**Hand-over after the visit: powder gun reciprocator**

The customer builds powder-coating booths and asks three makers to bid on a two-year frame order of 600 machines a year. He needs a floor-standing reciprocator that sweeps eight automatic powder guns up and down through the booth's wall slots. We supply the guns. Hoppers, hoses and gun controllers are his.

- **Work:** stroke 1,800 mm, speed adjustable from 0.08 to 0.8 m/s, payload 25 kg at the guns, two shifts a day. Parts hang between 700 and 2,500 mm above the floor.
- **Booth:** four vertical slots at 320 mm pitch. Nozzles must reach at least 550 mm ahead of the machine's base. Each gun is set sideways, in reach and in aim with hand tools. Nozzles come out daily without tools.
- **Room:** without the guns and their carrier, 850 mm wide by 700 mm deep; ceiling 3,300 mm. At most 350 kg, because two fitters move it by hand. It is then held by two M10 floor anchors, 576 mm apart.
- **Supply:** 230 V single phase, at most 1,500 W. The booth's two-channel stop loop arrives on an M12 plug. The guns must not drop on a stop or power cut.
- **Each gun gets:** a powder hose 12 x 16 mm, an air hose 4 x 6 mm and a 5 mm cable, 24 V, with M8 plug.
- **Surroundings:** dry hall, 5 to 40 °C, combustible powder dust. The guns charge to 100 kV, so metal near them must be earthed below 1 megohm. EN 50177 and EN 60204-1 apply.
- **Money:** works cost about 4,800 euros with guns. Bids are compared on price and on spares that his agents can buy locally.

We have moulding, machining, welding, casting and sheet-metal capacity, in house or at regular suppliers, plus extruders, spring makers, electronics assemblers and the usual catalogue houses.

The designer's answer:

**What the lift has to carry**

I estimate 11 kg for the carriage and 15 kg for the gun frame with its guns. With the full 25 kg payload on top, 51 kg moves: 500 N at rest and about 550 N when it starts at 1 m/s².

The payload sits about 630 mm ahead of the guides. The moment there is 245 N x 0.63 m + 147 N x 0.35 m = 206 N m. That moment, more than the weight, shapes the guides.

**Lifting at 0.8 m/s without a counterweight**

A 25 mm ball screw of 20 mm lead would have to turn at 2,400 rpm. Over 2,100 mm it whips at about 750 rpm (1.51 x 10⁸ x 22 / 2,100²). A roller chain needs oil, and oil collects powder. I take a toothed belt, HTD 8M, 30 mm wide with steel cords.

A counterweight would add some 50 kg and use up the mass limit, so the motor lifts everything. A 1.1 kW, 1,420 rpm motor gives 7.4 N m. Through a 10:1 worm at 80% that is 59 N m, and on a 44-tooth pulley (56 mm radius) 1,050 N at 0.83 m/s. A 0.75 kW motor would give 720 N, but at 0.08 m/s its own fan hardly cools it, so I keep the larger one. A servo with planetary gear would do the job too. The cost aim rules it out: an induction motor, inverter and worm are cheaper, and any agent can buy them.

A 10:1 worm runs back under load. The load puts 500 N x 0.056 m / 10 = 2.8 N m on the worm, and a spring-applied 8 N m brake on the worm's second end holds it.

**Keeping the drive low**

A drive at the head would put about 20 kg at nearly 3 m and out of a fitter's reach. In the base, motor, reducer and brake lie front to back, 475 mm long in a housing 525 mm deep.

Two 20 mm steel cheeks, bolted and dowelled to a 25.4 mm bed plate, carry the pulley shaft. The mast's deck is bolted to the tops of the same cheeks, so belt pull does not pass through sheet metal.

**A mast that keeps the rails straight**

The mast is a 120 x 80 x 8 mm steel hollow section. With the carriage at the top, a moment of about 242 N m about the mast's axis bends it forward by some 1 mm (M h²/2EI, h = 2,170 mm). An aluminium profile of that section would bend three times as far.

Rolled tube is not flat enough for profile rails. Two 12 mm pads are therefore welded on and ground in one setting. The right rail lies against eight datum pins; the left is tightened as the carriage runs along it. The size 20 blocks stand 210 mm apart in height, so the moment loads each with about 490 N. Rollers on the bare tube would be cheaper, but they have no wipers against powder.

**Getting out of the column without letting powder in**

One wide slot in front would expose the belt. I use two slots of 33 mm, one on each side of a front cover. The carriage's arms are 7.94 mm plate with edges swept at 45 degrees, and they part two EPDM lips in each slot.

A filter fan blows 45 m³/h into the control box. The air goes on through the column to the drive and leaves by louvres and floor slots, which cools the electrics and keeps the column under slight pressure.

**Holding eight guns, and earthing them**

Two rows of four guns serve the four slots. Three 30 mm aluminium cross tubes and two 25 mm uprights form the frame, joined by 14 clamps of two patterns. Each gun slides along its tube, and its rod slides in the clamp and tilts with it.

The two clamps on the middle tube work hardest: (245 N x 0.462 m + 147 N x 0.18 m) / 2 = 70 N m each, and 77 N m as a stroke starts upward. Two M6 screws at 9 kN would give about 0.15 x 18 kN x 30 mm = 81 N m, and the frame could slip in a stop on the brake alone: if the brake takes 0.05 s to bite, 40 of its 80 mm are left, and at 8 m/s² it asks 127 N m. So these two clamps are 70 mm long instead of 35 and grip the tube with four M6 screws each, 0.15 x 36 kN x 30 mm = 162 N m, at the price of a second pattern. The tube holder's four M8 screws at 16 kN hold the same tube with 0.15 x 64 kN x 30 mm = 288 N m, against 2 x 127 = 254 N m.

Tubes stay bare, and clamp seats are masked from the anodising. An earth wire runs through the right drag chain to the tube holder.

Each drag chain is 75 x 25 mm inside. Four powder hoses side by side take 64 mm; with air hoses and cables above them the stack is 22 mm high.

**The gun**

At 4,800 guns a year, moulds pay for the ABS body and rear cap, the acetal nut and the silicone seal. The nut alone holds the PTFE nozzle and is undone by hand. Both threads are cut on the lathe, which saves an unscrewing core in the nut's mould. The 100 kV cascade is bought potted.

**When a stop is missed**

Proximity switches trip 5 mm past the stroke and inhibit that direction directly in the inverter. Rubber buffers wait 130 mm past the lower end and 80 mm past the upper. I estimate that the brake alone needs 80 to 120 mm going down, and that a missed stop puts 45 J and about 7 kN into a buffer. Both figures are still to be tested.

**Rolling it in and fixing it**

Four fixed 200 kg wheels roll the machine straight toward the slots. Two toggle clamps press on the floor while the anchor bolts are put in through sleeves, which stand on 15 mm packers. A forward push of 200 N at 2 m gives 400 N m. The anchors lie 388 mm behind the front axles, so they see about 1 kN together, even without counting the machine's weight.

**Made at 600 a year**

Covers, box and base are laser-cut or punched, deburred, then folded; the structure is welded from plate and stock sections. Dies and moulds are kept to the gun's mouldings, the slot lips and the foam gaskets. A cast base would need patterns, and new ones for any change of footprint.

**Putting it together and keeping it running**

The base is welded and coated, the cheeks are fitted, and the gear motor comes in from the rear. The mast is fitted with rails and carriage lying flat, then raised and bolted down. The belt's ends are laid in their clamp through a window in the carriage. Covers, control box, hose guides, gun frame and guns follow.

For service, the hood slides off backward with the box in place, and with the rear wall unscrewed and the drive shaft drawn out to the right, the gear motor comes out backward. Without that shaft the brake no longer holds the carriage, so a prop from below takes its 500 N first, at whatever height it has stopped, and the service manual calls for it. It calls for the prop before the brake is taken off too, as the worm alone runs back. The prop is to come with each machine but isn't in the model yet: a telescopic steel tube, 450 to 800 mm long with its jack screw, and extension tubes of 350, 700 and 700 mm. It stands on the base's front ledge and is strapped to the tube holder, whose underside is 454 to 2,464 mm above that ledge from buffer to buffer; the prop reaches 450 to 2,550 mm. At its thinnest it is 35 x 2.5 mm, which at that height buckles only at about 11 kN. The right column cover comes off with the control box in place, once the hose guide's bracket, the drag chain and the earth wire are out of its way. All four guide blocks are greased through one plugged hole.

**Check against the brief**

- **Stroke and speed:** met, 1,800 mm and 0.83 m/s. Long running at 0.08 m/s (about 5 Hz) is to be tested.
- **Two shifts a day:** not shown. The life of guide blocks, belt, worm gear, drag chains and slot lips has to be worked out before release.
- **Payload:** met for the drive, 550 of 1,050 N. The middle clamps hold 162 N m, against 77 N m in running and 127 N m in a stop on the brake alone. A full-speed hit on the lower buffer asks more than they hold: a stop from 0.8 m/s within 25 mm peaks at about 26 m/s², or some 250 N m on each. The frame can then turn in these clamps and in the tube holder, so the service manual must call for its angle to be checked and set again after such a hit.
- **Height of parts:** met. Nozzles start at about 590 to 610 mm and the upper row reaches about 2,750 mm. The upper row starts at about 955 to 1,000 mm and the lower row ends near 2,390 mm, so the lowest 300 mm and the top 110 mm get one row only.
- **Slots and reach:** met, 320 mm pitch and at least 658 mm.
- **Gun setting and nozzle change:** met, with one hex key for the clamps and none for the nozzle.
- **Room:** met, about 830 x 617 mm with the clamp handles swung right out and the hose guides counted; 2,973 mm high over the screw heads.
- **Mass:** met by calculation, at about 320 kg against 350 kg; the first machine is to be weighed.
- **Anchors, hoses and plugs:** met, with 12 mm holes 576 mm apart for the M10 bolts, spigots of 12 and 4.4 mm for the hoses, an M8 socket on each gun and an M12 socket for the stop loop.
- **Power:** met in use, about 700 W while lifting. Full motor output would take about 1,490 W, with the motor at 80%, the inverter at 96% and 60 W for the controls; that is too near the limit to call without a test.
- **No drop:** met for holding, 8 against 2.8 N m; stopping distance is to be tested. It leaves as little as 5 mm before the lower buffer.
- **Dust, 40 °C, earthing below 1 megohm, both standards:** to be tested.
- **Cost:** not costed; the parts list must be priced against the 4,800 euros before we bid. The induction motor and worm, the fabricated base and the few moulds serve it.

Of four weak spots I accept the first, cure the next two and leave the last open. Plain sheet joints do not keep out water, which a dry hall allows. Cut sheet edges are square and need deburring; they can cut a fitter's hands, so every sheet drawing calls for it before coating. The mast bolts have no separate lock; as the whole mast hangs on them, they go in with medium threadlocker. The gun's rear cap will show a slight sink mark where it is thickest, unless it is thinned there; otherwise the customer, who hasn't answered yet, must agree to the mark.

design.py (build123d, millimetres) builds the pieces and their assembly, and ends with product, the parts list, where each made piece names the folder of its shop programs. Its other words: bodies: what moves as one, the first standing still; joins: how the copies of a body hold; joints: a tree, each at 0 in the pose drawn; stops: copies that meet at the end of a range; loops: pins that close a linkage; couples: gears, screws, belts and cables; rolls: how it runs on the floor; cables: drawn only; order: each copy with the way it comes from, and how far; show: about six seconds of the product at work; along: threaded on before the wire is fixed; bends: pressed aside as the other moves; carries: the load of its use; yearly: how many are made in a year; spec: the ratings, loads, sizes and flows of such a product; drives: what moves each axis; tools: tool points with their payload; unit: two parts of one bought reducer or screw. Part 1 of 5:

FILE: design.py
"""Vertical reciprocator for eight automatic powder guns. The guns point to -y; the cross tubes lie along x."""

import math

from build123d import *

HEIGHT = 2970
SIDES = (-1, 1)

# Stock gauges, and the inside radius that each is bent to
SKIN, WALL, PLATE, DECK, BED = 1.9, 3.42, 6.35, 7.94, 25.4
BEND_R = {SKIN: 2, WALL: 4, PLATE: 8, DECK: 10}

# Metric screws: pitch, clearance hole, and each head's diameter or flats, height and key
PITCH = {3: 0.5, 4: 0.7, 5: 0.8, 6: 1, 8: 1.25, 10: 1.5, 12: 1.75, 14: 2}
CLEAR = {3: 3.4, 4: 4.5, 5: 5.5, 6: 6.6, 8: 9, 10: 11}
CAP_HEAD = {3: (5.5, 3, 2.5), 4: (7, 4, 3), 5: (8.5, 5, 4), 6: (10, 6, 5), 8: (13, 8, 6), 10: (16, 10, 8)}
BUTTON_HEAD = {4: (7.6, 2.2, 2.5), 5: (9.5, 2.75, 3), 6: (10.5, 3.3, 4), 8: (14, 4.4, 5)}
HEX_HEAD = {8: (13, 5.3), 10: (16, 6.4), 12: (18, 7.5), 14: (21, 8.8)}
CLINCH = {4: (5.4, 7.9, 2), 5: (6.4, 8.7, 2), 6: (8.7, 11, 4)}  # shank, body, height
DOWEL_FIT = 0.02  # a dowel's hole is reamed so much under for a press fit, or over for a slip fit

# Plinth
PLINTH_W, PLINTH_D, PLINTH_H, PLINTH_TOP = 630, 610, 85, 100
BED_W, BED_D, BED_TOP = 600, 580, PLINTH_TOP - WALL
WHEEL_D, WHEEL_W, WHEEL_HUB, WHEEL_X, WHEEL_Y = 80, 40, 45, 245, 258
WHEEL_SHIM = (12.1, 18, 1)  # chosen to fit, a shim on each side fills the welded and coated fork
FORK_W = WHEEL_HUB + 2 * WHEEL_SHIM[2]
ANCHORS, ANCHOR_D = [(s * 288, 130) for s in SIDES], 12  # for work, the site's two M10 bolts go down here, through 15 mm packers, into drop-in anchors
SLEEVE_D, SLEEVE_LOW = 20, PLINTH_TOP - PLINTH_H  # a sleeve under each anchor hole stands on the packer
BEARER_LOW = 20
BELLY, BELLY_AT = (232, 208), (76, -72)  # shuts the windows under pulley and reducer against fingers
BELLY_SLOT, BELLY_PITCH, BELLY_COUNT, BELLY_HOLE = (70, 5), (12, 80), (9, 2), 20  # the cooling air leaves by these slots and the louvres
RESISTOR_AT, RESISTOR_HOLES = (-150, 160), 175  # braking resistor

# Push-pull toggle clamps: a crank and link drive a rubber-tipped plunger onto the floor
LOCK_Y, LOCK_OUT, LOCK_PIVOT_Z, LOCK_CRANK, LOCK_LINK = -35, 18, 122, 16, 36
LOCK_OPEN, LOCK_SHUT, LOCK_HANDLE = 58, 184, 25  # from upright: crank open and past centre, handle open
LOCK_BASE, LOCK_LOW, LOCK_PLATE, LOCK_HOLES = 6, 38, (84, 44), [(s * 34, z) for s in SIDES for z in (46, 74)]
LOCK_COLLAR, LOCK_PRESS = 4, 0.9  # shut, each rubber foot is squeezed so far and presses with about 400 N, which leaves the wheels loaded

# Drive housing, panels and hood
HOUSING_X, HOUSING_FRONT, HOUSING_REAR, HOUSING_TOP, RIM_W = 260, -225, 300, 322, 28
HOUSING_H = HOUSING_TOP - PLINTH_TOP
SIDE_PANEL, SIDE_PANEL_AT, SIDE_OPENING, SIDE_SCREWS = (430, 144), (52, 207), (385, 134), (407, 120)
LOUVRE, LOUVRE_PITCH, LOUVRE_COUNT, LOUVRE_DROP = (50, 12, 5), (129, 34), (3, 3), 4
FRONT_PANEL, FRONT_PANEL_Z, FRONT_OPENING, FRONT_SCREWS = (314, 192), 205, (296, 124), (282, 148)  # the brake comes out through the opening
DECK_TOP = HOUSING_TOP + DECK
DECK_SCREWS = [(s * x, y) for s in SIDES for x, y in ((243, 0), (243, -207), (150, -207))]
HOOD_TOP, HOOD_X, HOOD_SIDE, HOOD_BACK, HOOD_LIP = 470, 112.5, 45, 56, 22  # x is inside; slopes in degrees
HOOD_SCREWS, HOOD_SCREW_Z = (-200, 0, 200), 311
CORNER_BAR, REAR_SCREWS_Z = (20, 12), (130, 270)
CABLE_HOLES, CABLE_HOLE_D, LEAD_D = [(0, 70), (0, 125)], 32, 5
HOOD_SLOT = 44  # open to the front, so that the hood slides out from under the wired control box
SIGNAL_LEADS = {"brake": (8, 0, LEAD_D), "encoder": (0, 8, LEAD_D), "low limit": (-8, 0, LEAD_D), "high limit": (0, -8, LEAD_D),
                "base earth": (-8, 8, 3), "mast earth": (-8, -8, 3)}  # x, y, diameter
POWER_LEADS = {"motor": (-5, 0, 10), "resistor": (7, 4, 6), "thermostat": (6, -6, 4)}

# Lift drive: 1420 rpm, worm 10 to 1, 44 teeth of 8 mm give 0.83 m/s
MAST_Y, SHAFT_Z, RATIO, WORM_UP = -85, 157, 10, 63
BELT_PITCH, BELT_W, BELT_BACK, BELT_LAND, BELT_TOOTH = 8, 30, 1.55, 0.69, (2.6, 1.4, 3.2)  # HTD 8M; half root, half tip, height
PULLEY_TEETH, PULLEY_W, PULLEY_HUB, PULLEY_FLANGE_D, RUN_TEETH = 44, 38, 14, 119, 337
PITCH_R = PULLEY_TEETH * BELT_PITCH / (2 * math.pi)
IDLER_Z = SHAFT_Z + RUN_TEETH * BELT_PITCH
CHEEK_X, CHEEK_T, CHEEK_FRONT, CHEEK_REAR, CHEEK_HOLE = 45, 20, -175, -5, 40
CHEEK_BOLTS_Y, CHEEK_DOWELS_Y, CHEEK_DOWEL = (-161, -19), (-142, -38), (8, 40)  # the cheeks are bolted and dowelled to the welded base, and the mast stands on them
FOOT_BOLTS, CHEEK_DOWELS = [[(s * (CHEEK_X + CHEEK_T / 2), y) for s in SIDES for y in row] for row in (CHEEK_BOLTS_Y, CHEEK_DOWELS_Y)]
REDUCER_FACE, REDUCER_SPIGOT, REDUCER_PCD, REDUCER_HALF, REDUCER_FLANGE, REDUCER_SLEEVE = 53, 80, 95, 72, 95, 56  # size 63 face flange
REDUCER_FLANGE_T = 12
REDUCER_X = CHEEK_X + CHEEK_T + REDUCER_FACE
MOTOR_FLANGE, MOTOR_PCD, MOTOR_SPIGOT, MOTOR_SHAFT, MOTOR_D, MOTOR_L, MOTOR_LA = 200, 165, 130, 24, 174, 258, 11  # IEC 90S B5
BRAKE_D, BRAKE_L, BRAKE_PCD, BRAKE_BORE, WORM_END = 103, 49.8, 90, 19, 27
BRAKE_TURN = 180  # all three screws face the front opening
SHAFT_D, SHAFT_LEFT, SHAFT_RIGHT, KEY_W, KEY_H, KEY_L, KEY_SUNK = 25, -103, 179, 8, 7, 45, 4  # keys DIN 6885 A
SHAFT_PLAY, STUB_D, STUB_L = 0.02, 12, 16  # a slip fit in the H7 bores of worm wheel, pulley, bearing and encoder
KEYS_X = (PULLEY_HUB / 2, REDUCER_X)
UNIT_BOLTS, UNIT_FLANGE, UNIT_GRUB = 99, 14, 31  # UCFL205
ENCODER_D, ENCODER_GRUB, ENCODER_SOCKET, TETHER_AT, TETHER_OUT, TETHER_T = 50, 45, (38, 66), (0, 48), 50, 0.5  # it rides on the shaft's stub, behind the left side panel
CHEEK_DRILL, CHEEK_CLIPS, CHEEK_EARTH = 15, [(60, 112), (-60, 112)], (66, 48)  # from the shaft

# Mast, rails and carriage
MAST_W, MAST_D, MAST_WALL, MAST_R, MAST_TOP = 120, 80, 8, 12, 2785
MAST_FRONT, MAST_REAR = MAST_Y - MAST_D / 2, MAST_Y + MAST_D / 2
LIFT_DOWN, LIFT_UP, CARRIAGE_Z = -300, 1500, 1001
LIFT_ENDS = (CARRIAGE_Z + LIFT_DOWN, CARRIAGE_Z + LIFT_UP)
SWITCH_TRIP, OVERRUN = 5, (130, 80)
PAD_X, PAD_W, PAD_T, RAIL_X, RAIL_Z = 44, 32, 12, 40, 1575
RAIL_L, RAIL_W, RAIL_H, RAIL_PITCH, RAIL_HOLES, RAIL_SINK = 2380, 20, 17.5, 60, 40, 8.5  # profile rail, size 20
DATUM_PIN, DATUM_OUT, DATUM_PITCH, DATUM_COUNT = (4, 14), 3.5, 300, 8  # the right rail is pushed against these pins; the left is tightened as the carriage runs along it
BLOCK_H, BLOCK_W, BLOCK_L, BLOCK_HOLES, BLOCK_Z = 30, 44, 77.5, (32, 36), 105
RAIL_Y = MAST_FRONT - PAD_T
CARRIAGE_Y = RAIL_Y - BLOCK_H
CARRIAGE_X, CARRIAGE_HALF, CARRIAGE_BACK, CARRIAGE_T, SEAT_W = 100, 145, 140, 7, 63  # the blocks' seats are milled after welding
ARM_H, ARM_SWEEP, ARM_FRONT, STRIKER = 140, 40, -234, 54  # the arms' swept edges part the slots' lips
NUT_BAR, PLATE_BOLT_Z = 16, 53
PLATE_BOLT_X = CARRIAGE_X - DECK - NUT_BAR / 2
BELT_CLAMP_W, BELT_CLAMP_L, BELT_CLAMP_T, BELT_GROOVE = 53, 120, 12, (5.56, 3.4)
BELT_SCREWS = [(s * 20, z) for s in SIDES for z in (-45, -15, 15, 45)]
BELT_WINDOW, BELT_PLATE, BELT_PLATE_HOLES = (56, 122), (100, 130), (80, 90)  # the belt's ends are laid in the clamp through a window in the carriage
BELT_PAD_T = MAST_Y - PITCH_R - BELT_BACK - CARRIAGE_Y + CARRIAGE_T
GREASE_X, GREASE_BLOCK, GREASE_NIPPLES, GREASE_SCREWS, GREASE_PORTS = 73, (18, 18, 84), (-21, -7, 7, 21), (-30, 30), (-4, 4)  # one nipple and tube for each rail block
BUFFER_D, BUFFER_H, BUFFER_OUT, BUFFER_STUD, BUFFER_POST_D = 50, 50, 40, 28, 40  # a buffer takes the 45 J of a missed stop in half its height
STOP_W, STOP_L, STOP_H, STOP_HOLE, STOP_SEAT, STOP_NOTCH = 120, 70, 50, 14, 60, (44, 16)  # post and stop bear its 7 kN
POST_TOP, STOP_Z = [end + s * (over + CARRIAGE_HALF + DECK + BUFFER_H) for s, end, over in zip(SIDES, LIFT_ENDS, OVERRUN)]
PAD_LOW, PAD_TOP = -RAIL_L / 2 - 10, STOP_Z + STOP_H - RAIL_Z
SWITCH_OUT, SWITCH_BRACKET_Y, SWITCH_FACE_Y, SWITCH_L, SWITCH_HOLE, SWITCH_HOLES = 18, -138, CARRIAGE_Y + 2.5, 54, 12.4, (36, 56)
SWITCH_Z = [end + s * (ARM_H / 2 + ARM_SWEEP + SWITCH_TRIP) for s, end in zip(SIDES, LIFT_ENDS)]
PLUG_L, PLUG_THREAD = 36, 8
CLIP_Z, CLIP_Y, CLIP_EYE, DECK_CABLE_HOLE, DECK_HOLE_D = (750, 1300, 1850, 2400), -95, (12, 4.1), (-86, -62), 22
DECK_LEADS = {"low limit": (-4, -2, LEAD_D), "high limit": (4, -2, LEAD_D), "mast earth": (0, 6, 3)}
DECK_WINDOW, DECK_WINDOW_AT = (36, 70), (88, -135)  # filtered air goes down from the column to the drive
MAST_EARTH_Y, MAST_EARTH_Z = (-72, -70), (440, 1740)
POST_D, POST_X, BOX_POSTS_Z = 20, 36, (508, 676)

# Head: the idler's spindle is drawn up by two screws and locked in slots
HEAD_LOW, HEAD_D, HEAD_FLANGE, BRIDGE_Z, TENSION_X, HEAD_SCREWS = 2700, 100, 42, 2925, 31, (28, 25)
SPINDLE_D, SPINDLE_L, BEARING_D, BEARING_W = 20, MAST_W - 0.4, 42, 12  # two bearings 6004
IDLER_D, IDLER_W, IDLER_FLANGE_D, IDLER_TREAD = 104.2, 40, 120, 34
IDLER_SEAT = BEARING_D - 0.02  # N7: the outer rings turn under load

# Column covers
COLUMN_X, COLUMN_REAR, COLUMN_SIDE, COLUMN_LIP, COLUMN_FRONT = 115, 15, -180, 10, -215
COLUMN_H = HEIGHT - DECK_TOP
FRONT_X, CAP_H, CAP_SCREW_X, CAP_SCREW_Y, CAP_SCREW_DOWN, LOW_SCREW_UP = 72, 30, 54, -146, 15, 10
COVER_R, FRONT_RETURN = 3, 33  # held at its ends only, the front cover bears a push of 200 N
LAP_END, LAP_Y, LAP_SCREWS_Z = -16, -4, (360, 780, 1600, 2040, 2480, 2900)  # the right side is a cover of its own, screwed to a lap; it comes off for service with the control box in place
STRIP_T, STRIP_L, STRIP_FOOT, LIP_T, LIP_AT = 2, 2598, 17, 1.6, (CARRIAGE_X - DECK / 2, COLUMN_FRONT + 2)
GREASE_HOLE_Z, GREASE_HOLE_D = 1400, 20  # on the right side: the carriage is jogged until each nipple faces it
EARTH_HOLE_Y, EARTH_HOLE_D = -32, 16  # on the right side, for the carriage's earth wire

# Control box and keypad
BOX_REAR, BOX_KNEE, BOX_FLAT, BOX_SLOPE, BOX_FLANGE = 200, 814, 35, 40, 28
BOX_TOP = BOX_KNEE + (BOX_REAR - BOX_FLAT) * math.tan(math.radians(BOX_SLOPE))
BOX_IN = COLUMN_X - SKIN
GLAND_AT, GLAND_SEAL = (162, 520), 1  # the seal, as squeezed
STOP_SOCKET_AT = (162, 515)  # for the booth's emergency-stop loop, on the right side
FAN_AT, FAN_CUT, FAN_GRILLE, FAN_DEEP, FAN_SCREWS = (143, 712), 93, (108, 124, 10), 29, (70, 110)  # on the right side, it blows filtered air in
VENT, VENT_Z = (150, 60), 880  # the air goes on through the box's back into the column, and keeps the powder out of it
DOOR_SCREWS = [(s * 95, z) for s in SIDES for z in (486, 799)]
GASKET_T, GASKET_SHUT, LEDGE_W, DOOR_R, DOOR_SPACER_D = 3, 2, 12, 2, 9  # foam keeps the powder out
FLOOR_SCREWS = [(s * 80, 180) for s in SIDES]
BACK_PLATE_X, BACK_PLATE_Z, BACK_PLATE_Y, DRIVER_HOLE = 105, (517, 805), COLUMN_REAR + SKIN + 12, 18
INVERTER_AT, INVERTER, INVERTER_HOLES = (44, 586), (108, 128, 136), (96, 118)  # with 50 free above and below
LONG_RAIL, SHORT_RAIL = (0, 748, 200), (-59, 610, 78)  # x, z, length of the DIN rails
EARTH_AT, DOOR_EARTH_AT, STUD_FLANGE, LUG_T, LUG_L, LUG_UP = (-85, 542), (-70, 620), 0.8, 0.8, 23, 2.6
BEZEL, BEZEL_T, BEZEL_CUT, FOIL, FOIL_T, FOIL_Z = (190, 180), 7, (171, 168), (164, 160), 0.2, 4
BEZEL_GASKET_T, BEZEL_SHUT = 2, 1.3
BEZEL_SPIGOT = BEZEL_SHUT + SKIN
DISPLAYS = [(-57, 32), (-57, 8), (17, 32), (17, 8), (17, -16), (17, -46)]
KEYS = [(x, y) for x in (-31, -14) for y in (32, 8)] + [(-14, -16)] + [(x, y) for x in (44, 61) for y in (32, 8, -16)] + [(-12, -46), (46, -46)]
DISPLAY, KEY_D, BUTTON_H, KEY_HOLE, WINDOW_PLAY, WINDOW_R = (22.5, 14, 8), 10, 10, 14, 1.25, 3
BEZEL_R, BEZEL_PILOT, FOIL_POCKET = 8, (BEZEL_CUT[0] - 1, BEZEL_CUT[1] - 1, 4), (FOIL[0] + 0.6, FOIL[1] + 0.6, 7)
BOARD, BOARD_T, BOARD_HOLES, BOARD_GAP, BOARD_SOCKET, BEZEL_SCREWS = (160, 128), 1.6, (148, 116), 3, (-36, -56), (120, 150)

# Hose guides and drag chains
CHAIN_X, CHAIN_W, CHAIN_H, CHAIN_PITCH, CHAIN_LINKS, CHAIN_TURN, CHAIN_SIDE = 169, 92, 35, 45, 31, 32, 8
CHAIN_END_T, CHAIN_END_HOLE, CHAIN_SCREW_X = 4, 40, 28
STRAP_X, STRAP_Z, STRAP_H, STRAP_ROW, CHAIN_STRAP_H = 215, 1704, 48, 12, 34
STRAP_REAR = COLUMN_REAR + PLATE
GUIDE_R, GUIDE_OUT_R, GUIDE_Z, GUIDE_LEAN, GUIDE_RUN, GUIDE_TAIL, GUIDE_TOP_TAIL = 128, 162, 1730, 29, 425, 116, 24
GUIDE_Y = STRAP_REAR + GUIDE_R
GUIDE_TIES, GUIDE_TIE_W = (70, 210, 350), 25
BRACKET_Z, BRACKET_H, BRACKET_FRONT, BRACKET_SCREWS = 1196, 42, -62, (-42, LAP_Y)

# Gun frame
GUN_PLATE_W = 210
GUN_PLATE_Y = ARM_FRONT - DECK
TUBE_Y, TUBE_Z, TUBE_D, TUBE_L, ROD_D, ROD_L = -318, 1019, 30, 1000, 25, (405, 375)  # the upper row leans back, so its rods are longer
TUBE_WALL, ROD_WALL, CLAMP_PLAY = 5, 3, 0.06
HOLDER_FLANGE, HOLDER_POST, HOLDER_SCREWS, HOLDER_CAP_T, HOLDER_CAP_SCREWS, HOLDER_SPLIT = (100, 90, 12), (44, 70), (76, 66), 24, (24, 50), 1
HOLDER_EARTH = 38  # the earth wire's screw, on the post's right side
FRAME_TILT, ROWS, UPRIGHT_X, UPRIGHT_L, GUN_PITCH = 6, (185, -167), 318, 400, 320
GUN_AIM = ((6, 7.5, 4, 4), (4.5, 4.5, 2.5, 2.5))  # set by hand: degrees up, by row, from left to right
GUN_BACK = ((45, 55, 55, 68), (34, 42, 48, 48))  # set by hand: the rods' ends behind their tube
CLAMP_W, CLAMP_D, CLAMP_OFFSET, CLAMP_TOP, CLAMP_LOW, CLAMP_SLIT = 35, 45, 43, 31, 71, 2
CLAMP_TUBE_SCREW, CLAMP_ROD_SCREW, CLAMP_SEAT, CLAMP_BORE = (8.5, 22.5), (12, -62.5), 9, 11
MIDDLE_W, MIDDLE_SCREW_X = 70, 25.5  # the middle tube's two clamps are longer, and hold it in a stop on the brake alone

# Gun: x runs along its axis from the body's rear face
GUN_R, GUN_DEEP, GUN_CORNER, GUN_WALL, GUN_STEP, GUN_DRAFT = 19.4, 33.6, 8, 3, 0.7, 0.6
GUN_KNEE, GUN_HEEL, GUN_BELLY, GUN_NOSE, GUN_CREASE = -6, 28, 172, 212, (150, 202)
BARREL_END, BARREL_D, BARREL_BORE = 275, 24.6, 21
NUT_THREAD, NUT_PITCH, NUT_THREAD_L, NUT_RELIEF = 27, 1.5, 16, 3.15  # M27 x 1.5
NUT_D, NUT_L, NUT_TIP_D, NOZZLE_SEAT, NOZZLE_D, NOZZLE_FLANGE, GUN_TIP = 34, 95, 20, 294, 15, (19, 5), 312
GUN_CAP_T, HOSE_SPIGOT, POWDER_D, POWDER_BORE, POWDER_END = 4, 32, 12, 9, 285
BARB_L, BARB_H, BARB_ROOT = 6, 0.6, -8  # barbs hold the hoses, which are tied to the rod on site
AIR_Y, AIR_SPIGOT, AIR_D, AIR_BORE = 12.5, 20, 4.4, 2.3  # rinsing air for the electrode, by a 6 x 4 hose
CAP_RIM, CAP_PILOT, CAP_PLAY, CAP_GROOVE, CAP_SHOULDER, CAP_PILOT_T = 1.8, 3, 0.2, 1, 1, 2.8
CAP_WEB_Z = (-7.5, -11.5)  # the ends of the web's sloping edge
CAP_SEAL_T, CAP_SQUEEZE, CAP_SEAL_LEAD = 1.6, 0.4, 1  # the cap's seal is squeezed between its pilot and the body's bore
CAP_SEAT = GUN_WALL + CAP_SEAL_T - CAP_SQUEEZE
STEM_Z, STEM_D, STEM_REAR, CONTACT_X, CONTACT_RING, CONTACT_PIN = -7.9, 3.4, 205, 267, (13.2, 18.4, 1), (1.5, 8, 1.5)  # the pin's diameter, length and end that stands out
POWDER_SOCKET, SEAL_T, SEAL_SHUT = 10, 3, 2.5  # a seal at each end of the powder tube
POWDER_L = POWDER_END - 2 * SEAL_SHUT
SOCKET_Z, SOCKET_FLOOR, CASCADE_REAR = -20, 21, 23.5
GUN_FOOT, GUN_FOOT_W, GUN_SCREWS = (28, 140), 24, (46, 78)
ADAPTER_D, ADAPTER_REAR, ADAPTER_L, ADAPTER_FLAT, ADAPTER_SEAT, ADAPTER_SPIGOT, ADAPTER_THREAD = 28, -18, 117, 12, 13, 30, 10

X, Y, Z = Vector(1, 0, 0), Vector(0, 1, 0), Vector(0, 0, 1)
UP, DOWN = (Align.CENTER, Align.CENTER, Align.MIN), (Align.CENTER, Align.CENTER, Align.MAX)
CUT = Mode.SUBTRACT


# ---- Features, used inside BuildPart ----

def sin(degrees):
    return math.sin(math.radians(degrees))


def cos(degrees):
    return math.cos(math.radians(degrees))


def tan(degrees):
    return math.tan(math.radians(degrees))


def corners(w, h):
    return [(a * w / 2, b * h / 2) for a in SIDES for b in SIDES]


def circle(d, count, start):
    return [(d / 2 * cos(start + 360 * k / count), d / 2 * sin(start + 360 * k / count)) for k in range(count)]


def facing(point, way, x_way=None):
    return Plane(Vector(point), x_dir=x_way, z_dir=way).location


def block(x0, x1, y0, y1, z0, z1, mode=Mode.ADD):
    with Locations(((x0 + x1) / 2, (y0 + y1) / 2, (z0 + z1) / 2)):
        Box(abs(x1 - x0), abs(y1 - y0), abs(z1 - z0), mode=mode)


def boss(d, points, way, length, mode=Mode.ADD):
    with Locations(*[facing(p, way) for p in points]):
        Cylinder(d / 2, length, align=UP, mode=mode)


def drill(d, points, way, depth):
    boss(d, points, way, depth, CUT)


def tap(size, points, way, depth):
    """A blind thread, with the tap drill three pitches deeper."""
    drill(size, points, way, depth)
    drill(round(size - PITCH[size] + 0.01, 1), points, way, depth + 3 * PITCH[size])


def hexagon(flats, z0, z1, mode=Mode.ADD):
    extrude(Face(Wire.make_polygon([(x, y, z0) for x, y in circle(flats / cos(30), 6, 0)])), z1 - z0, dir=Z, mode=mode)


def outline(points, plane=Plane.XY):
    return plane * Face(Wire.make_polygon(points))


def turned(profile, axis=Axis.Z, mode=Mode.ADD):
    """Revolves a profile of (radius, height) about z, or of (length, radius) about x."""
    revolve(outline(profile, Plane.XZ), axis, mode=mode)


def bent(points, t, plane=Plane.XY, radius=None):
    """The section of a folded sheet: points follow one face, and the metal lies to their left."""
    path, r = [Vector(p) for p in points], radius or BEND_R[t]
    ways = [(b - a).normalized() for a, b in zip(path, path[1:])]
    lefts = [Z.cross(w) for w in ways]
    other = [p + (a + b) * (t / (1 + a.dot(b))) for p, a, b in zip(path, lefts[:1] + lefts, lefts + lefts[-1:])]
    face = Face(Wire.make_polygon(path + other[::-1]))
    for p, q, a, b in zip(path[1:], other[1:], ways, ways[1:]):
        outside, inside = (p, q) if a.cross(b).Z > 0 else (q, p)
        for corner, size in ((inside, r), (outside, r + t)):
            face = face.fillet_2d(size, [face.vertices().sort_by_distance(corner)[0]])
    return plane * face


def flange(root, width, angle, wall, t, radius=None):
    """Bends a wall off an edge. root lies on the sheet's outer face, x along the edge and y onward; a positive angle folds inward. Gives the wall's plane."""
    r = radius or BEND_R[t]
    axis = Axis(root.from_local_coords((0, 0, -t - r if angle > 0 else r)), root.x_dir * (-1 if angle > 0 else 1))
    edge = outline([(-width / 2, 0, 0), (width / 2, 0, 0), (width / 2, 0, -t), (-width / 2, 0, -t)], root)
    add(Solid.revolve(edge, abs(angle), axis))
    spin = lambda v: v.rotate(Axis((0, 0, 0), axis.direction), abs(angle))
    plane = Plane(axis.position + spin(root.origin - axis.position), x_dir=root.x_dir, z_dir=spin(root.z_dir))
    extrude(outline(wall, plane), t, dir=-plane.z_dir)
    return plane


def strip(width, length):
    return [(-width / 2, 0), (width / 2, 0), (width / 2, length), (-width / 2, length)]


def tray(w, d, h, t):
    """A pan, open below, with its top at z = 0; the walls meet corner to corner for welding."""
    r = BEND_R[t] + t
    block(r - w / 2, w / 2 - r, r - d / 2, d / 2 - r, -t, 0)
    for way, reach, span in ((X, w, d), (-X, w, d), (Y, d, w), (-Y, d, w)):
        half = [(span / 2 - r, 0), (span / 2 - r, t / 2), (span / 2 - t - 0.2, t / 2), (span / 2 - t - 0.2, h - r)]
        flange(Plane(way * (reach / 2 - r), x_dir=way.cross(Z), z_dir=Z), span - 2 * r, 90, half + [(-u, v) for u, v in half[::-1]], t)


# ---- Standard parts ----

def make_cap_screw(d, length):
    head, high, key = CAP_HEAD[d]
    with BuildPart() as screw:
        turned([(0, -length), (0.4 * d, -length), (d / 2, 0.1 * d - length), (d / 2, 0), (head / 2, 0), (head / 2, 0.9 * high), (0.45 * head, high), (0, high)])
        hexagon(key, 0.45 * high, high, CUT)
    return screw.part


def make_button_screw(d, length):
    head, high, key = BUTTON_HEAD[d]
    with BuildPart() as screw:
        with BuildSketch(Plane.XZ):
            with BuildLine():
                Polyline((0.62 * key, high), (0, high), (0, -length), (0.4 * d, -length), (d / 2, 0.1 * d - length), (d / 2, 0), (head / 2, 0), (head / 2, 0.15 * high))
                RadiusArc((head / 2, 0.15 * high), (0.62 * key, high), -0.6 * head)
            make_face()
        revolve(axis=Axis.Z)
        hexagon(key, 0.35 * high, high, CUT)
    return screw.part


def make_hex_bolt(d, length):
    with BuildPart() as bolt:
        turned([(0, -length), (d / 2 - 0.6, -length), (d / 2, 0.6 - length), (d / 2, 0), (0, 0)])
        hexagon(HEX_HEAD[d][0], 0, HEX_HEAD[d][1])
    return bolt.part


def make_set_screw(d, length):
    with BuildPart() as screw:
        turned([(0, -length), (0.3 * d, -length), (d / 2, 0.2 * d - length), (d / 2, 0), (0, 0)])
        hexagon(d / 2, -length / 2, 0, CUT)
    return screw.part


def make_nut(d, flats, high):
    with BuildPart() as nut:
        hexagon(flats, 0, high)
        drill(d, [(0, 0, 0)], Z, high)
    return nut.part


def make_ring(bore, d, high):
    with BuildPart() as ring:
        Cylinder(d / 2, high, align=UP)
        Cylinder(bore / 2, high, align=UP, mode=CUT)
    return ring.part


def make_clinch_nut(d):
    shank, body, high = CLINCH[d]
    with BuildPart() as nut:
        turned([(d / 2, -0.9), (shank / 2, -0.9), (shank / 2, 0), (body / 2, 0), (body / 2, high), (d / 2, high)])
    return nut.part


def make_dowel(d, length):
    with BuildPart() as dowel:
        Cylinder(d / 2, length, align=UP)
        chamfer(dowel.edges().filter_by(GeomType.CIRCLE), d / 10)
    return dowel.part


def make_circlip(bore, d, t):
    with BuildPart() as clip:
        with BuildSketch():
            Circle(d / 2)
            Circle(bore / 2, mode=CUT)
            Rectangle(d / 7, d, align=(Align.CENTER, Align.MAX), mode=CUT)
        extrude(amount=t)
    return clip.part


def make_key():
    with BuildPart() as key:
        with BuildSketch():
            SlotOverall(KEY_L, KEY_W)
        extrude(amount=KEY_H)
    return key.part


def make_tube_plug(d, wall):
    bore = d / 2 - wall
    tip = bore + 0.3  # the thin ribs fold back in the tube
    with BuildPart() as plug:
        with BuildSketch(Plane.XZ):
            with BuildLine():
                ribs = [p for z in (-11, -7, -3) for p in ((bore - 1.2, z - 1), (tip, z), (tip, z + 0.9), (bore - 1.2, z + 0.9))]
                Polyline((bore - 2.2, 1), (bore - 2.2, -13), (bore - 1.2, -13), *ribs, (bore - 1.2, 0), (d / 2, 0), (d / 2, 2))
                TangentArc((0, 7), (d / 2, 2), tangent=(1, 0))
                Line((0, 7), (0, 5.8))
                TangentArc((0, 5.8), (d / 2 - 1.2, 1), tangent=(1, 0))
                Line((d / 2 - 1.2, 1), (bore - 2.2, 1))
            make_face()
        revolve(axis=Axis.Z)
    return plug.part


def make_hole_plug():
    r = GREASE_HOLE_D / 2
    with BuildPart() as plug:
        turned([(0, 1.5), (r + 1.5, 1.2), (r + 2, 0), (r - 0.05, 0), (r - 0.05, -SKIN), (r + 0.4, -SKIN - 0.6), (r - 0.55, -8.7), (r - 1.25, -8.7), (r - 1.25, 0), (0, 0)])
        with Locations((0, 0, -0.8)), PolarLocations(r, 6):  # slits between the fingers
            Box(r, 2, 8, align=DOWN, mode=CUT)
    return plug.part


def make_sensor_plug():
    with BuildPart() as plug:  # M12 A; z = 0 is the face of the sensor's connector
        turned([(0, 0), (6, 0), (6, -PLUG_THREAD), (7.5, -PLUG_THREAD), (7.5, 4), (6.5, 4), (6.5, PLUG_L - 10), (4, PLUG_L), (0, PLUG_L)])
    return plug.part


# ---- Base ----

def make_plinth():
    with BuildPart() as plinth:
        tray(PLINTH_W, PLINTH_D, PLINTH_H, WALL)
        with BuildSketch():  # the drive stands through this window on the bed plate
            with Locations((0, (HOUSING_FRONT + HOUSING_REAR) / 2)):
                RectangleRounded(2 * HOUSING_X - 70, HOUSING_REAR - HOUSING_FRONT - 50, 20)
        extrude(amount=-WALL, mode=CUT)
        for s in SIDES:
            drill(CLEAR[6], [(s * PLINTH_W / 2, LOCK_Y + y, z - PLINTH_TOP) for y, z in LOCK_HOLES], -s * X, WALL)
        drill(ANCHOR_D, ANCHORS, -Z, WALL)
    return plinth.part


def make_bed_plate():
    with BuildPart() as bed:
        with BuildSketch():
            RectangleRounded(BED_W, BED_D, 15)
            with Locations(*corners(2 * WHEEL_X, BED_D)):  # over the wheels
                RectangleRounded(FORK_W, BED_D - 2 * WHEEL_Y + 64, 8, mode=CUT)
            with Locations((0, MAST_Y)):  # under the pulley
                RectangleRounded(56, 80, 10, mode=CUT)
            with Locations((REDUCER_X + 6, MAST_Y + 13)):  # under the reducer
                RectangleRounded(112, 184, 8, mode=CUT)
        extrude(amount=-BED)
        tap(5, [(RESISTOR_AT[0], RESISTOR_AT[1] + s * RESISTOR_HOLES / 2, 0) for s in SIDES], -Z, 12)
        drill(ANCHOR_D, ANCHORS, -Z, BED)
        drill(CLEAR[10], FOOT_BOLTS, -Z, BED)
        drill(CHEEK_DOWEL[0] - DOWEL_FIT, CHEEK_DOWELS, -Z, BED)
    return bed.part


SLEEVE_L = BED_TOP - BED - SLEEVE_LOW


def make_anchor_sleeve():
    return make_ring(ANCHOR_D, SLEEVE_D, SLEEVE_L)


def make_belly_plate():
    with BuildPart() as belly:
        with BuildSketch():
            RectangleRounded(*BELLY, 10)
            with Locations((REDUCER_X + 6 - BELLY_AT[0], 0)), GridLocations(*BELLY_PITCH, *BELLY_COUNT):
                SlotOverall(*BELLY_SLOT, rotation=90, mode=CUT)
            with Locations(*[(x - BELLY_AT[0], y - BELLY_AT[1]) for x, y in FOOT_BOLTS if x > 0]):
                Circle(BELLY_HOLE / 2, mode=CUT)
        extrude(amount=-SKIN)
    return belly.part


def make_wheel_bearer():
    top, low = BED_TOP - BED - WHEEL_D / 2, BEARER_LOW - WHEEL_D / 2
    with BuildPart() as bearer:
        with BuildSketch() as web:
            with Locations((0, (top + low) / 2)):
                Rectangle(BED_D, top - low)
            fillet(web.vertices().group_by(Axis.Y)[0], 15)
            with Locations((-WHEEL_Y, 0), (WHEEL_Y, 0)):
                Circle(12.5 / 2, mode=CUT)
        extrude(amount=PLATE)
    return bearer.part


def wheel_races(play):
    """The inner rings of a wheel's two bearings, and the tube between them."""
    half = [(8.5 + play, WHEEL_HUB / 2), (8.5 + play, 20 + play), (11 + play, 20 + play), (11 + play, 14 - play), (8.5 + play, 14 - play)]
    return [(0, WHEEL_HUB / 2), *half, *[(r, -z) for r, z in half[::-1]], (0, -WHEEL_HUB / 2)]


def make_wheel_centre():
    half = [(0, 22), (21, 22), (21, 2.4), (27, 2.4), (27, WHEEL_W / 2), (32, WHEEL_W / 2)]
    with BuildPart() as centre:
        turned(half + [(r, -z) for r, z in half[::-1]])
        turned(wheel_races(0.05), mode=CUT)
    return centre.part


def make_wheel_tread():
    with BuildPart() as tread:
        Cylinder(WHEEL_D / 2, WHEEL_W)
        fillet(tread.edges().filter_by(GeomType.CIRCLE), 3)
        Cylinder(32, WHEEL_W, mode=CUT)
    return tread.part


def make_wheel_bearings():
    with BuildPart() as races:
        turned(wheel_races(0))
        Cylinder(12.1 / 2, WHEEL_HUB, mode=CUT)
    return races.part


def lock_pins(angle):
    """Pivot, crank pin and plunger pin of a toggle clamp, as (out, height)."""
    crank = Vector(LOCK_OUT + LOCK_CRANK * sin(angle), LOCK_PIVOT_Z + LOCK_CRANK * cos(angle))
    return Vector(LOCK_OUT, LOCK_PIVOT_Z), crank, Vector(LOCK_OUT, crank.Y - math.sqrt(LOCK_LINK**2 - (crank.X - LOCK_OUT) ** 2))


LOCK_PIVOT, LOCK_PIN, LOCK_EYE = lock_pins(LOCK_OPEN)
LOCK_STROKE = LOCK_EYE.Y - lock_pins(LOCK_SHUT)[2].Y
LOCK_WAY = Vector(sin(LOCK_HANDLE), cos(LOCK_HANDLE))


def lock_rivet(at, half):
    boss(4.9, [(at.X, -half, at.Y)], Y, 2 * half)
    for s in SIDES:
        boss(8, [(at.X, s * half, at.Y)], s * Y, 1.2)


def make_lock_body():
    shut = lock_pins(LOCK_SHUT)[1]
    with BuildPart() as body:
        with BuildSketch(Plane.YZ):
            with Locations((0, LOCK_LOW + LOCK_PLATE[1] / 2)):
                RectangleRounded(*LOCK_PLATE, 5)
        extrude(amount=LOCK_BASE)
        block(0, LOCK_OUT, -8, 8, LOCK_LOW, LOCK_LOW + 24)
        boss(22, [(LOCK_OUT, 0, LOCK_LOW)], Z, 24)
        block(0, LOCK_BASE, -9, 9, LOCK_LOW, LOCK_PIVOT_Z + 6)
        block(0, LOCK_OUT, -3, 3, LOCK_PIVOT_Z - 6, LOCK_PIVOT_Z + 6)
        boss(12, [(LOCK_OUT, -3, LOCK_PIVOT_Z)], Y, 6)
        block(0, shut.X - 6, -9, 9, shut.Y - 4, shut.Y + 4)  # the handle stops here, past centre
        drill(11.1, [(LOCK_OUT, 0, LOCK_LOW)], Z, 24)
        drill(4.9, [(LOCK_OUT, -3, LOCK_PIVOT_Z)], Y, 6)  # the pivot is riveted tight
        drill(CLEAR[6], [(0, y, z) for y, z in LOCK_HOLES], X, LOCK_BASE)
    return body.part


def make_lock_handle():
    neck = LOCK_PIN + LOCK_WAY * 22
    with BuildPart() as handle:
        with BuildSketch(Plane.XZ):
            for a, b in ((LOCK_PIVOT, LOCK_PIN), (LOCK_PIN, neck)):
                SlotCenterPoint((a + b) / 2, b, 12)
        extrude(amount=5.7, both=True)
        with BuildSketch(Plane.XZ):  # the fork
            with Locations(LOCK_PIVOT):
                Circle(LOCK_CRANK + 16)
        extrude(amount=3.2, both=True, mode=CUT)
        boss(8, [(neck.X, 0, neck.Y)], (LOCK_WAY.X, 0, LOCK_WAY.Y), 36)
        boss(4.9, [(LOCK_OUT, -5.7, LOCK_PIVOT_Z)], Y, 11.4)
        lock_rivet(LOCK_PIN, 8.5)
    return handle.part


def make_lock_grip():
    with BuildPart() as grip:
        turned([(4, 0), (7, 0), (8.5, 12), (8.5, 40), (0, 40), (0, 30), (4, 30)])
        fillet(grip.edges().filter_by(GeomType.CIRCLE).sort_by(Axis.Z)[-1], 5)
    return grip.part


def make_lock_link():
    stay = LOCK_EYE + (LOCK_PIN - LOCK_EYE) / 3
    with BuildPart() as link:
        with BuildSketch(Plane.XZ):
            SlotCenterPoint((LOCK_PIN + LOCK_EYE) / 2, LOCK_PIN, 10)
            with Locations(LOCK_PIN, LOCK_EYE):
                Circle(2.5, mode=CUT)
        extrude(amount=8.4, both=True)
        block(0, 60, -5.8, 5.8, 0, 200, CUT)
        boss(5, [(stay.X, -6, stay.Y)], Y, 12)
    return link.part


def make_lock_plunger():
    with BuildPart() as plunger:
        boss(11, [(LOCK_OUT, 0, LOCK_LOW)], Z, LOCK_EYE.Y + 5 - LOCK_LOW)
        boss(18, [(LOCK_OUT, 0, LOCK_LOW)], -Z, LOCK_COLLAR)
        lock_rivet(LOCK_EYE, 8.5)
    return plunger.part


def make_lock_foot():
    with BuildPart() as foot:
        boss(18, [(LOCK_OUT, 0, LOCK_LOW - LOCK_COLLAR)], -Z, LOCK_LOW - LOCK_COLLAR - LOCK_STROKE + LOCK_PRESS)
        fillet(foot.edges().sort_by(Axis.Z)[0], 3)
    return foot.part


def make_clamp_pad():
    with BuildPart() as pad:  # welded behind the plinth's wall, it gives the screws their thread
        with BuildSketch():
            with Locations((0, LOCK_LOW + LOCK_PLATE[1] / 2)):
                RectangleRounded(*LOCK_PLATE, 5)
        extrude(amount=DECK)
        drill(6, LOCK_HOLES, Z, DECK)
    return pad.part


def make_housing_side():
    with BuildPart() as side:
        with BuildSketch():
            with Locations(((HOUSING_FRONT + HOUSING_REAR) / 2, HOUSING_H / 2)):
                Rectangle(HOUSING_REAR - HOUSING_FRONT - 2 * WALL, HOUSING_H)
            with Locations((SIDE_PANEL_AT[0], SIDE_PANEL_AT[1] - PLINTH_TOP)):
                RectangleRounded(*SIDE_OPENING, 10, mode=CUT)
                with Locations(*corners(*SIDE_SCREWS)):
                    Circle(CLINCH[5][0] / 2, mode=CUT)
        extrude(amount=WALL)
    return side.part


def make_housing_front():
    with BuildPart() as front:
        with BuildSketch():
            Rectangle(2 * HOUSING_X, HOUSING_H, align=(Align.CENTER, Align.MIN))
            with Locations((0, FRONT_PANEL_Z - PLINTH_TOP)):
                RectangleRounded(*FRONT_OPENING, 6, mode=CUT)
                with Locations(*corners(*FRONT_SCREWS)):
                    Circle(CLINCH[5][0] / 2, mode=CUT)
        extrude(amount=WALL)
    return front.part


CORNER_X = HOUSING_X - WALL - CORNER_BAR[0] / 2
REAR_SCREWS = [(s * CORNER_X, z) for s in SIDES for z in REAR_SCREWS_Z]


def make_housing_rear():
    with BuildPart() as rear:
        Box(2 * HOUSING_X, HOUSING_H, WALL, align=(Align.CENTER, Align.MIN, Align.MIN))
        drill(CLINCH[5][0], [(x, HOOD_SCREW_Z - PLINTH_TOP, 0) for x in HOOD_SCREWS], Z, WALL)
        drill(CLEAR[5], [(x, z - PLINTH_TOP, 0) for x, z in REAR_SCREWS], Z, WALL)
    return rear.part


def make_corner_bar():
    with BuildPart() as bar:
        Box(*CORNER_BAR, HOUSING_H - DECK, align=UP)
        drill(5, [(0, CORNER_BAR[1] / 2, z - PLINTH_TOP) for z in REAR_SCREWS_Z], -Y, CORNER_BAR[1])
    return bar.part


def make_housing_rim():
    x, front, rear = HOUSING_X - WALL, HOUSING_FRONT + WALL, HOUSING_REAR - WALL
    with BuildPart() as rim:  # welded in a jig that holds it level with the cheeks' tops
        block(-x, x, front, rear, -DECK, 0)
        block(RIM_W - x, x - RIM_W, front + RIM_W, rear, -DECK, 0, CUT)
        fillet([e for e in rim.edges().filter_by(Axis.Z) if abs(e.center().Y - front - RIM_W) < 1], 4)
        drill(8, DECK_SCREWS, -Z, DECK)
    return rim.part


def make_side_panel():
    l, w, h = LOUVRE
    with BuildPart() as hood:  # one louvre, open below
        extrude(outline([(-w / 2, 0), (w / 2, 0), (-w / 2, h)], Plane.YZ), l / 2, both=True)
        extrude(outline([(-l / 2, 0), (l / 2, 0), (l / 2 - h, h), (h - l / 2, h)], Plane.XZ), w / 2, both=True, mode=Mode.INTERSECT)
    with BuildPart() as panel:
        Box(*SIDE_PANEL, SKIN, align=UP)
        for z, mode in ((SKIN, Mode.ADD), (0, CUT)):
            with Locations((0, -LOUVRE_DROP, z)), GridLocations(*LOUVRE_PITCH, *LOUVRE_COUNT):
                add(hood.part, mode=mode)
        drill(CLEAR[5], corners(*SIDE_SCREWS), Z, SKIN)
    return panel.part


def make_front_panel():
    with BuildPart() as panel:
        with BuildSketch():
            RectangleRounded(*FRONT_PANEL, 3)
        extrude(amount=SKIN)
        drill(CLEAR[5], corners(*FRONT_SCREWS), Z, SKIN)
    return panel.part


HOOD_FRONT = COLUMN_REAR + 0.2
HOOD_RISE = HOOD_TOP - SKIN - HOUSING_TOP


def make_hood():
    r, drop = BEND_R[SKIN], HOOD_RISE - 2
    x, y = HOOD_X - r * tan(HOOD_SIDE / 2), HOUSING_REAR - drop / tan(HOOD_BACK) - r * tan(HOOD_BACK / 2)
    side_l = HOOD_RISE / sin(HOOD_SIDE) - r * tan(HOOD_SIDE / 2)
    back_l = drop / sin(HOOD_BACK) - r * tan(HOOD_BACK / 2) - r * tan(45 - HOOD_BACK / 2)
    half, foot = (y - HOOD_FRONT) / 2, HOOD_X + drop / tan(HOOD_SIDE) - 1
    with BuildPart() as hood:
        block(-x, x, HOOD_FRONT, y, -SKIN, 0)
        for s in SIDES:  # the hips are welded and ground
            wall = [(s * half, 0), (-s * half, 0), (-s * (half + HOUSING_REAR + 0.8 - y), side_l), (s * half, side_l)]
            flange(Plane((s * x, y - half, 0), x_dir=-s * Y, z_dir=Z), 2 * half, HOOD_SIDE, wall, SKIN)
        back = flange(Plane((0, y, 0)), 2 * x, HOOD_BACK, [(-x, 0), (x, 0), (foot, back_l), (-foot, back_l)], SKIN)
        flange(back.shift_origin(back.from_local_coords((0, back_l, 0))), 2 * foot, 90 - HOOD_BACK, strip(2 * foot, HOOD_LIP), SKIN)
        block(-HOOD_SLOT / 2, HOOD_SLOT / 2, HOOD_FRONT, CABLE_HOLES[1][1], -SKIN, 0, CUT)
        drill(HOOD_SLOT, CABLE_HOLES[1:], -Z, SKIN)
        drill(CLINCH[6][0], FLOOR_SCREWS, -Z, SKIN)
        drill(CLEAR[5], [(u, HOUSING_REAR, HOOD_SCREW_Z - HOOD_TOP) for u in HOOD_SCREWS], Y, SKIN)
    return hood.part


def make_hood_gusset():
    leg = HOOD_X + HOOD_RISE - COLUMN_X
    with BuildPart() as gusset:
        extrude(outline([(0, 0), (leg - 2, 0), (leg - 2, 2), (2, leg - 2), (0, leg - 2)]), SKIN, dir=Z)
    return gusset.part


# ---- Drive ----

def cheek_blank():
    """x along the product's y and y up, from the shaft; z = 0 is the left face."""
    block(CHEEK_FRONT - MAST_Y, CHEEK_REAR - MAST_Y, BED_TOP - SHAFT_Z, HOUSING_TOP - SHAFT_Z, 0, CHEEK_T)
    for level, inward in ((HOUSING_TOP, -Y), (BED_TOP, Y)):
        tap(10, [(y - MAST_Y, level - SHAFT_Z, CHEEK_T / 2) for y in CHEEK_BOLTS_Y], inward, 25)
    drill(CHEEK_DOWEL[0] + DOWEL_FIT, [(y - MAST_Y, BED_TOP - SHAFT_Z, CHEEK_T / 2) for y in CHEEK_DOWELS_Y], Y, 18)


def make_reducer_cheek():
    with BuildPart() as cheek:
        cheek_blank()
        drill(REDUCER_SPIGOT, [(0, 0, 0)], Z, CHEEK_T)
        chamfer([e for e in cheek.edges().group_by(Axis.Z)[-1] if e.geom_type == GeomType.CIRCLE], 0.5)
        drill(CLEAR[8], circle(REDUCER_PCD, 4, 45), Z, CHEEK_T)
    return cheek.part


def make_bearing_cheek():
    with BuildPart() as cheek:
        cheek_blank()
        drill(CHEEK_HOLE, [(0, 0, 0)], Z, CHEEK_T)
        drill(14, circle(UNIT_BOLTS, 2, 0), Z, CHEEK_T)
        drill(CHEEK_DRILL, circle(REDUCER_PCD, 4, 45), Z, CHEEK_T)  # a driver reaches the reducer's screws through these
        drill(5, [*CHEEK_CLIPS, TETHER_AT], Z, CHEEK_T)
    return cheek.part


def worm_profile(play):
    """(radius, y) along the worm: brake end, bearing, thread, bearing and the hollow input."""
    steps = [(BRAKE_BORE / 2, -REDUCER_HALF - WORM_END, -62 - play), (20, -62 - play, -48 + play), (12, -48 + play, 30 - play), (22, 30 - play, 44 + play), (17.5, 44 + play, REDUCER_FLANGE - 4)]
    return [(0, steps[0][1]), *[(r + play, y) for r, y0, y1 in steps for y in (y0, y1)], (0, steps[-1][2])]

def make_reducer_case():
    h, top = REDUCER_HALF, WORM_UP + 39
    with BuildPart() as case:
        block(-42, 42, 4 - h, h - 4, 4 - h, top - 4)
        for s in SIDES:  # the frames of the two faces, and the fins between them
            block(s * 38, s * 50, -h, h, -h, top)
        with Locations((0, 0, (top - h) / 2)), GridLocations(12, 1, 6, 1):
            Box(3, 2 * h - 2, top + h - 2)
        boss(110, [(-REDUCER_FACE, 0, 0)], X, 2 * REDUCER_FACE)
        boss(REDUCER_SPIGOT - 0.04, [(-REDUCER_SLEEVE, 0, 0)], X, 2 * REDUCER_SLEEVE)
        boss(BRAKE_D, [(0, -h, WORM_UP)], Y, 14)
        boss(76, [(0, h - 4, WORM_UP)], Y, REDUCER_FLANGE - h)
        boss(MOTOR_FLANGE, [(0, REDUCER_FLANGE, WORM_UP)], -Y, REDUCER_FLANGE_T)
        drill(MOTOR_SPIGOT + 0.04, [(0, REDUCER_FLANGE, WORM_UP)], -Y, 4)
        drill(40.1, [(-REDUCER_SLEEVE, 0, 0)], X, 2 * REDUCER_SLEEVE)
        drill(104, [(-15.1, 0, 0)], X, 30.2)
        revolve(outline(worm_profile(0.05), Plane.XY.offset(WORM_UP)), Axis((0, 0, WORM_UP), Y), mode=CUT)
        drill(8, [(-REDUCER_FACE, y, z) for y, z in circle(REDUCER_PCD, 4, 45)], X, 14)
        drill(10, [(x, REDUCER_FLANGE, WORM_UP + z) for x, z in circle(MOTOR_PCD, 4, 45)], -Y, REDUCER_FLANGE_T)
        drill(5, [(x, -h, WORM_UP + z) for x, z in circle(BRAKE_PCD, 3, BRAKE_TURN)], Y, 12)
    return case.part


def make_reducer_wheel():
    with BuildPart() as wheel:
        boss(40, [(-REDUCER_SLEEVE, 0, 0)], X, 2 * REDUCER_SLEEVE)
        boss(100, [(-15, 0, 0)], X, 30)
        drill(SHAFT_D, [(-REDUCER_SLEEVE, 0, 0)], X, 2 * REDUCER_SLEEVE)
        block(-REDUCER_SLEEVE, REDUCER_SLEEVE, -KEY_W / 2, KEY_W / 2, 0, SHAFT_D / 2 + 3.3, CUT)
    return wheel.part


def make_reducer_worm():
    with BuildPart() as worm:
        revolve(outline(worm_profile(0)), Axis.Y)
        block(-3, 3, 1 - REDUCER_HALF - WORM_END, -REDUCER_HALF - 7, 0, BRAKE_BORE / 2 + 2.5)  # the brake's key
        drill(MOTOR_SHAFT, [(0, REDUCER_FLANGE, 0)], -Y, 53)
        block(-MOTOR_SHAFT / 2 - 3.3, 0, REDUCER_FLANGE - 50, REDUCER_FLANGE, -KEY_W / 2, KEY_W / 2, CUT)
    return worm.part


MOTOR_FINS, MOTOR_COWL, MOTOR_BOX_Z, MOTOR_ENTRY = -44, 70, -105, 106


def make_motor_housing():
    with BuildPart() as housing:
        with BuildSketch(Plane.XY.offset(MOTOR_FINS)):
            Circle(MOTOR_D * 0.44)
            with PolarLocations(MOTOR_D * 0.45, 36):
                Rectangle(MOTOR_D * 0.1 - 0.2, 3)
        extrude(amount=MOTOR_COWL - MOTOR_L - MOTOR_FINS)
        boss(MOTOR_D * 0.96, [(0, 0, MOTOR_FINS)], -Z, 21)
        boss(137, [(0, 0, 0)], -Z, -MOTOR_FINS)
        boss(MOTOR_FLANGE, [(0, 0, 0)], -Z, MOTOR_LA)
        boss(MOTOR_SPIGOT, [(0, 0, 0)], Z, 3.5)
        drill(12, circle(MOTOR_PCD, 4, 45), -Z, MOTOR_LA)
        block(-49, 49, 68, 130, MOTOR_BOX_Z - 49, MOTOR_BOX_Z + 49)  # terminal box, lid and gland
        block(-51, 51, 126, 134, MOTOR_BOX_Z - 51, MOTOR_BOX_Z + 51)
        boss(22, [(49, MOTOR_ENTRY, MOTOR_BOX_Z)], X, 14)
        drill(MOTOR_SHAFT + 0.1, [(0, 0, 4)], -Z, MOTOR_L)
        drill(72, [(0, 0, -59.9)], -Z, 110.2)
    return housing.part


def make_motor_cowl():
    with BuildPart() as cowl:
        boss(MOTOR_D, [(0, 0, -MOTOR_L)], Z, MOTOR_COWL)
        fillet(cowl.edges().group_by(Axis.Z)[0], 9)
        drill(MOTOR_D - 10, [(0, 0, 3 - MOTOR_L)], Z, MOTOR_COWL)
        with BuildSketch(Plane.XY.offset(-MOTOR_L)):  # air grille
            for r in (63, 52, 41, 30):
                Circle(r + 3.5)
                Circle(r - 3.5, mode=CUT)
            with PolarLocations(0, 3):
                Rectangle(MOTOR_D, 7, mode=CUT)
        extrude(amount=4, mode=CUT)
    return cowl.part


def make_motor_rotor():
    with BuildPart() as rotor:
        boss(MOTOR_SHAFT, [(0, 0, 50)], -Z, MOTOR_L + 30)
        chamfer(rotor.edges().group_by(Axis.Z)[-1], 1)
        block(-KEY_W / 2, KEY_W / 2, 0, MOTOR_SHAFT / 2 + 3, 5, 45)
        boss(71.4, [(0, 0, -60)], -Z, 110)
        with Locations((0, 0, 35 - MOTOR_L)):  # fan
            Cylinder(17, 28)
            with PolarLocations(38, 7):
                Box(48, 3, 28)
    return rotor.part


def make_brake_body():
    with BuildPart() as body:  # friction flange, armature and coil body, on three sleeves
        for z0, z1 in ((0, 7), (14.05, 20), (20.2, BRAKE_L)):
            boss(BRAKE_D, [(0, 0, z0)], Z, z1 - z0)
        chamfer(body.edges().group_by(Axis.Z)[-1], 1)
        boss(9, circle(BRAKE_PCD, 3, BRAKE_TURN), Z, 22)
        drill(31, [(0, 0, 0)], Z, BRAKE_L)
        drill(5.3, circle(BRAKE_PCD, 3, BRAKE_TURN), Z, BRAKE_L)
    return body.part


def make_brake_rotor():
    with BuildPart() as rotor:
        turned([(BRAKE_BORE / 2, 7.02), (39.5, 7.02), (39.5, 14), (15, 14), (15, 27), (BRAKE_BORE / 2, 27)])
        block(-3, 3, 0, BRAKE_BORE / 2 + 2.8, 0, 27, CUT)
    return rotor.part


SHAFT_GROOVE = (REDUCER_X + REDUCER_SLEEVE, 1.3, 23.9)  # DIN 471 25: start, width, floor


def make_drive_shaft():
    start, wide, floor = SHAFT_GROOVE
    with BuildPart() as shaft:
        boss(SHAFT_D - SHAFT_PLAY, [(SHAFT_LEFT, 0, 0)], X, SHAFT_RIGHT - SHAFT_LEFT)
        chamfer(shaft.edges().filter_by(GeomType.CIRCLE), 1)
        boss(STUB_D - SHAFT_PLAY, [(SHAFT_LEFT, 0, 0)], -X, STUB_L)
        chamfer(shaft.edges().filter_by(GeomType.CIRCLE).sort_by(Axis.X)[0], 1)
        turned([(start, floor / 2), (start + wide, floor / 2), (start + wide, SHAFT_D), (start, SHAFT_D)], Axis.X, CUT)
        with BuildSketch(Plane.XY.offset(SHAFT_D / 2)):
            with Locations(*[(x, 0) for x in KEYS_X]):
                SlotOverall(KEY_L, KEY_W)
        extrude(amount=-KEY_SUNK, mode=CUT)
    return shaft.part


def make_drive_pulley():
    r, (root, tip, high) = PITCH_R - BELT_LAND - 0.03, BELT_TOOTH
    with BuildPart() as pulley:
        with BuildSketch():
            Circle(r)
            with PolarLocations(r, PULLEY_TEETH, 180 / PULLEY_TEETH):
                Polygon((0.3, root + 0.35), (-high - 0.2, tip + 0.15), (-high - 0.2, -tip - 0.15), (0.3, -root - 0.35), align=None, mode=CUT)
        extrude(amount=PULLEY_W / 2, both=True)
        for s in SIDES:
            boss(PULLEY_FLANGE_D, [(0, 0, s * PULLEY_W / 2)], -s * Z, 2)
        boss(50, [(0, 0, PULLEY_W / 2)], Z, PULLEY_HUB)
        drill(SHAFT_D, [(0, 0, -PULLEY_W)], Z, 3 * PULLEY_W)
        block(-KEY_W / 2, KEY_W / 2, 0, SHAFT_D / 2 + 3.3, -PULLEY_W, 2 * PULLEY_W, CUT)
        for way in (X, -X):
            drill(8, [(0, 0, (PULLEY_W + PULLEY_HUB) / 2)], way, 25)
    return pulley.part
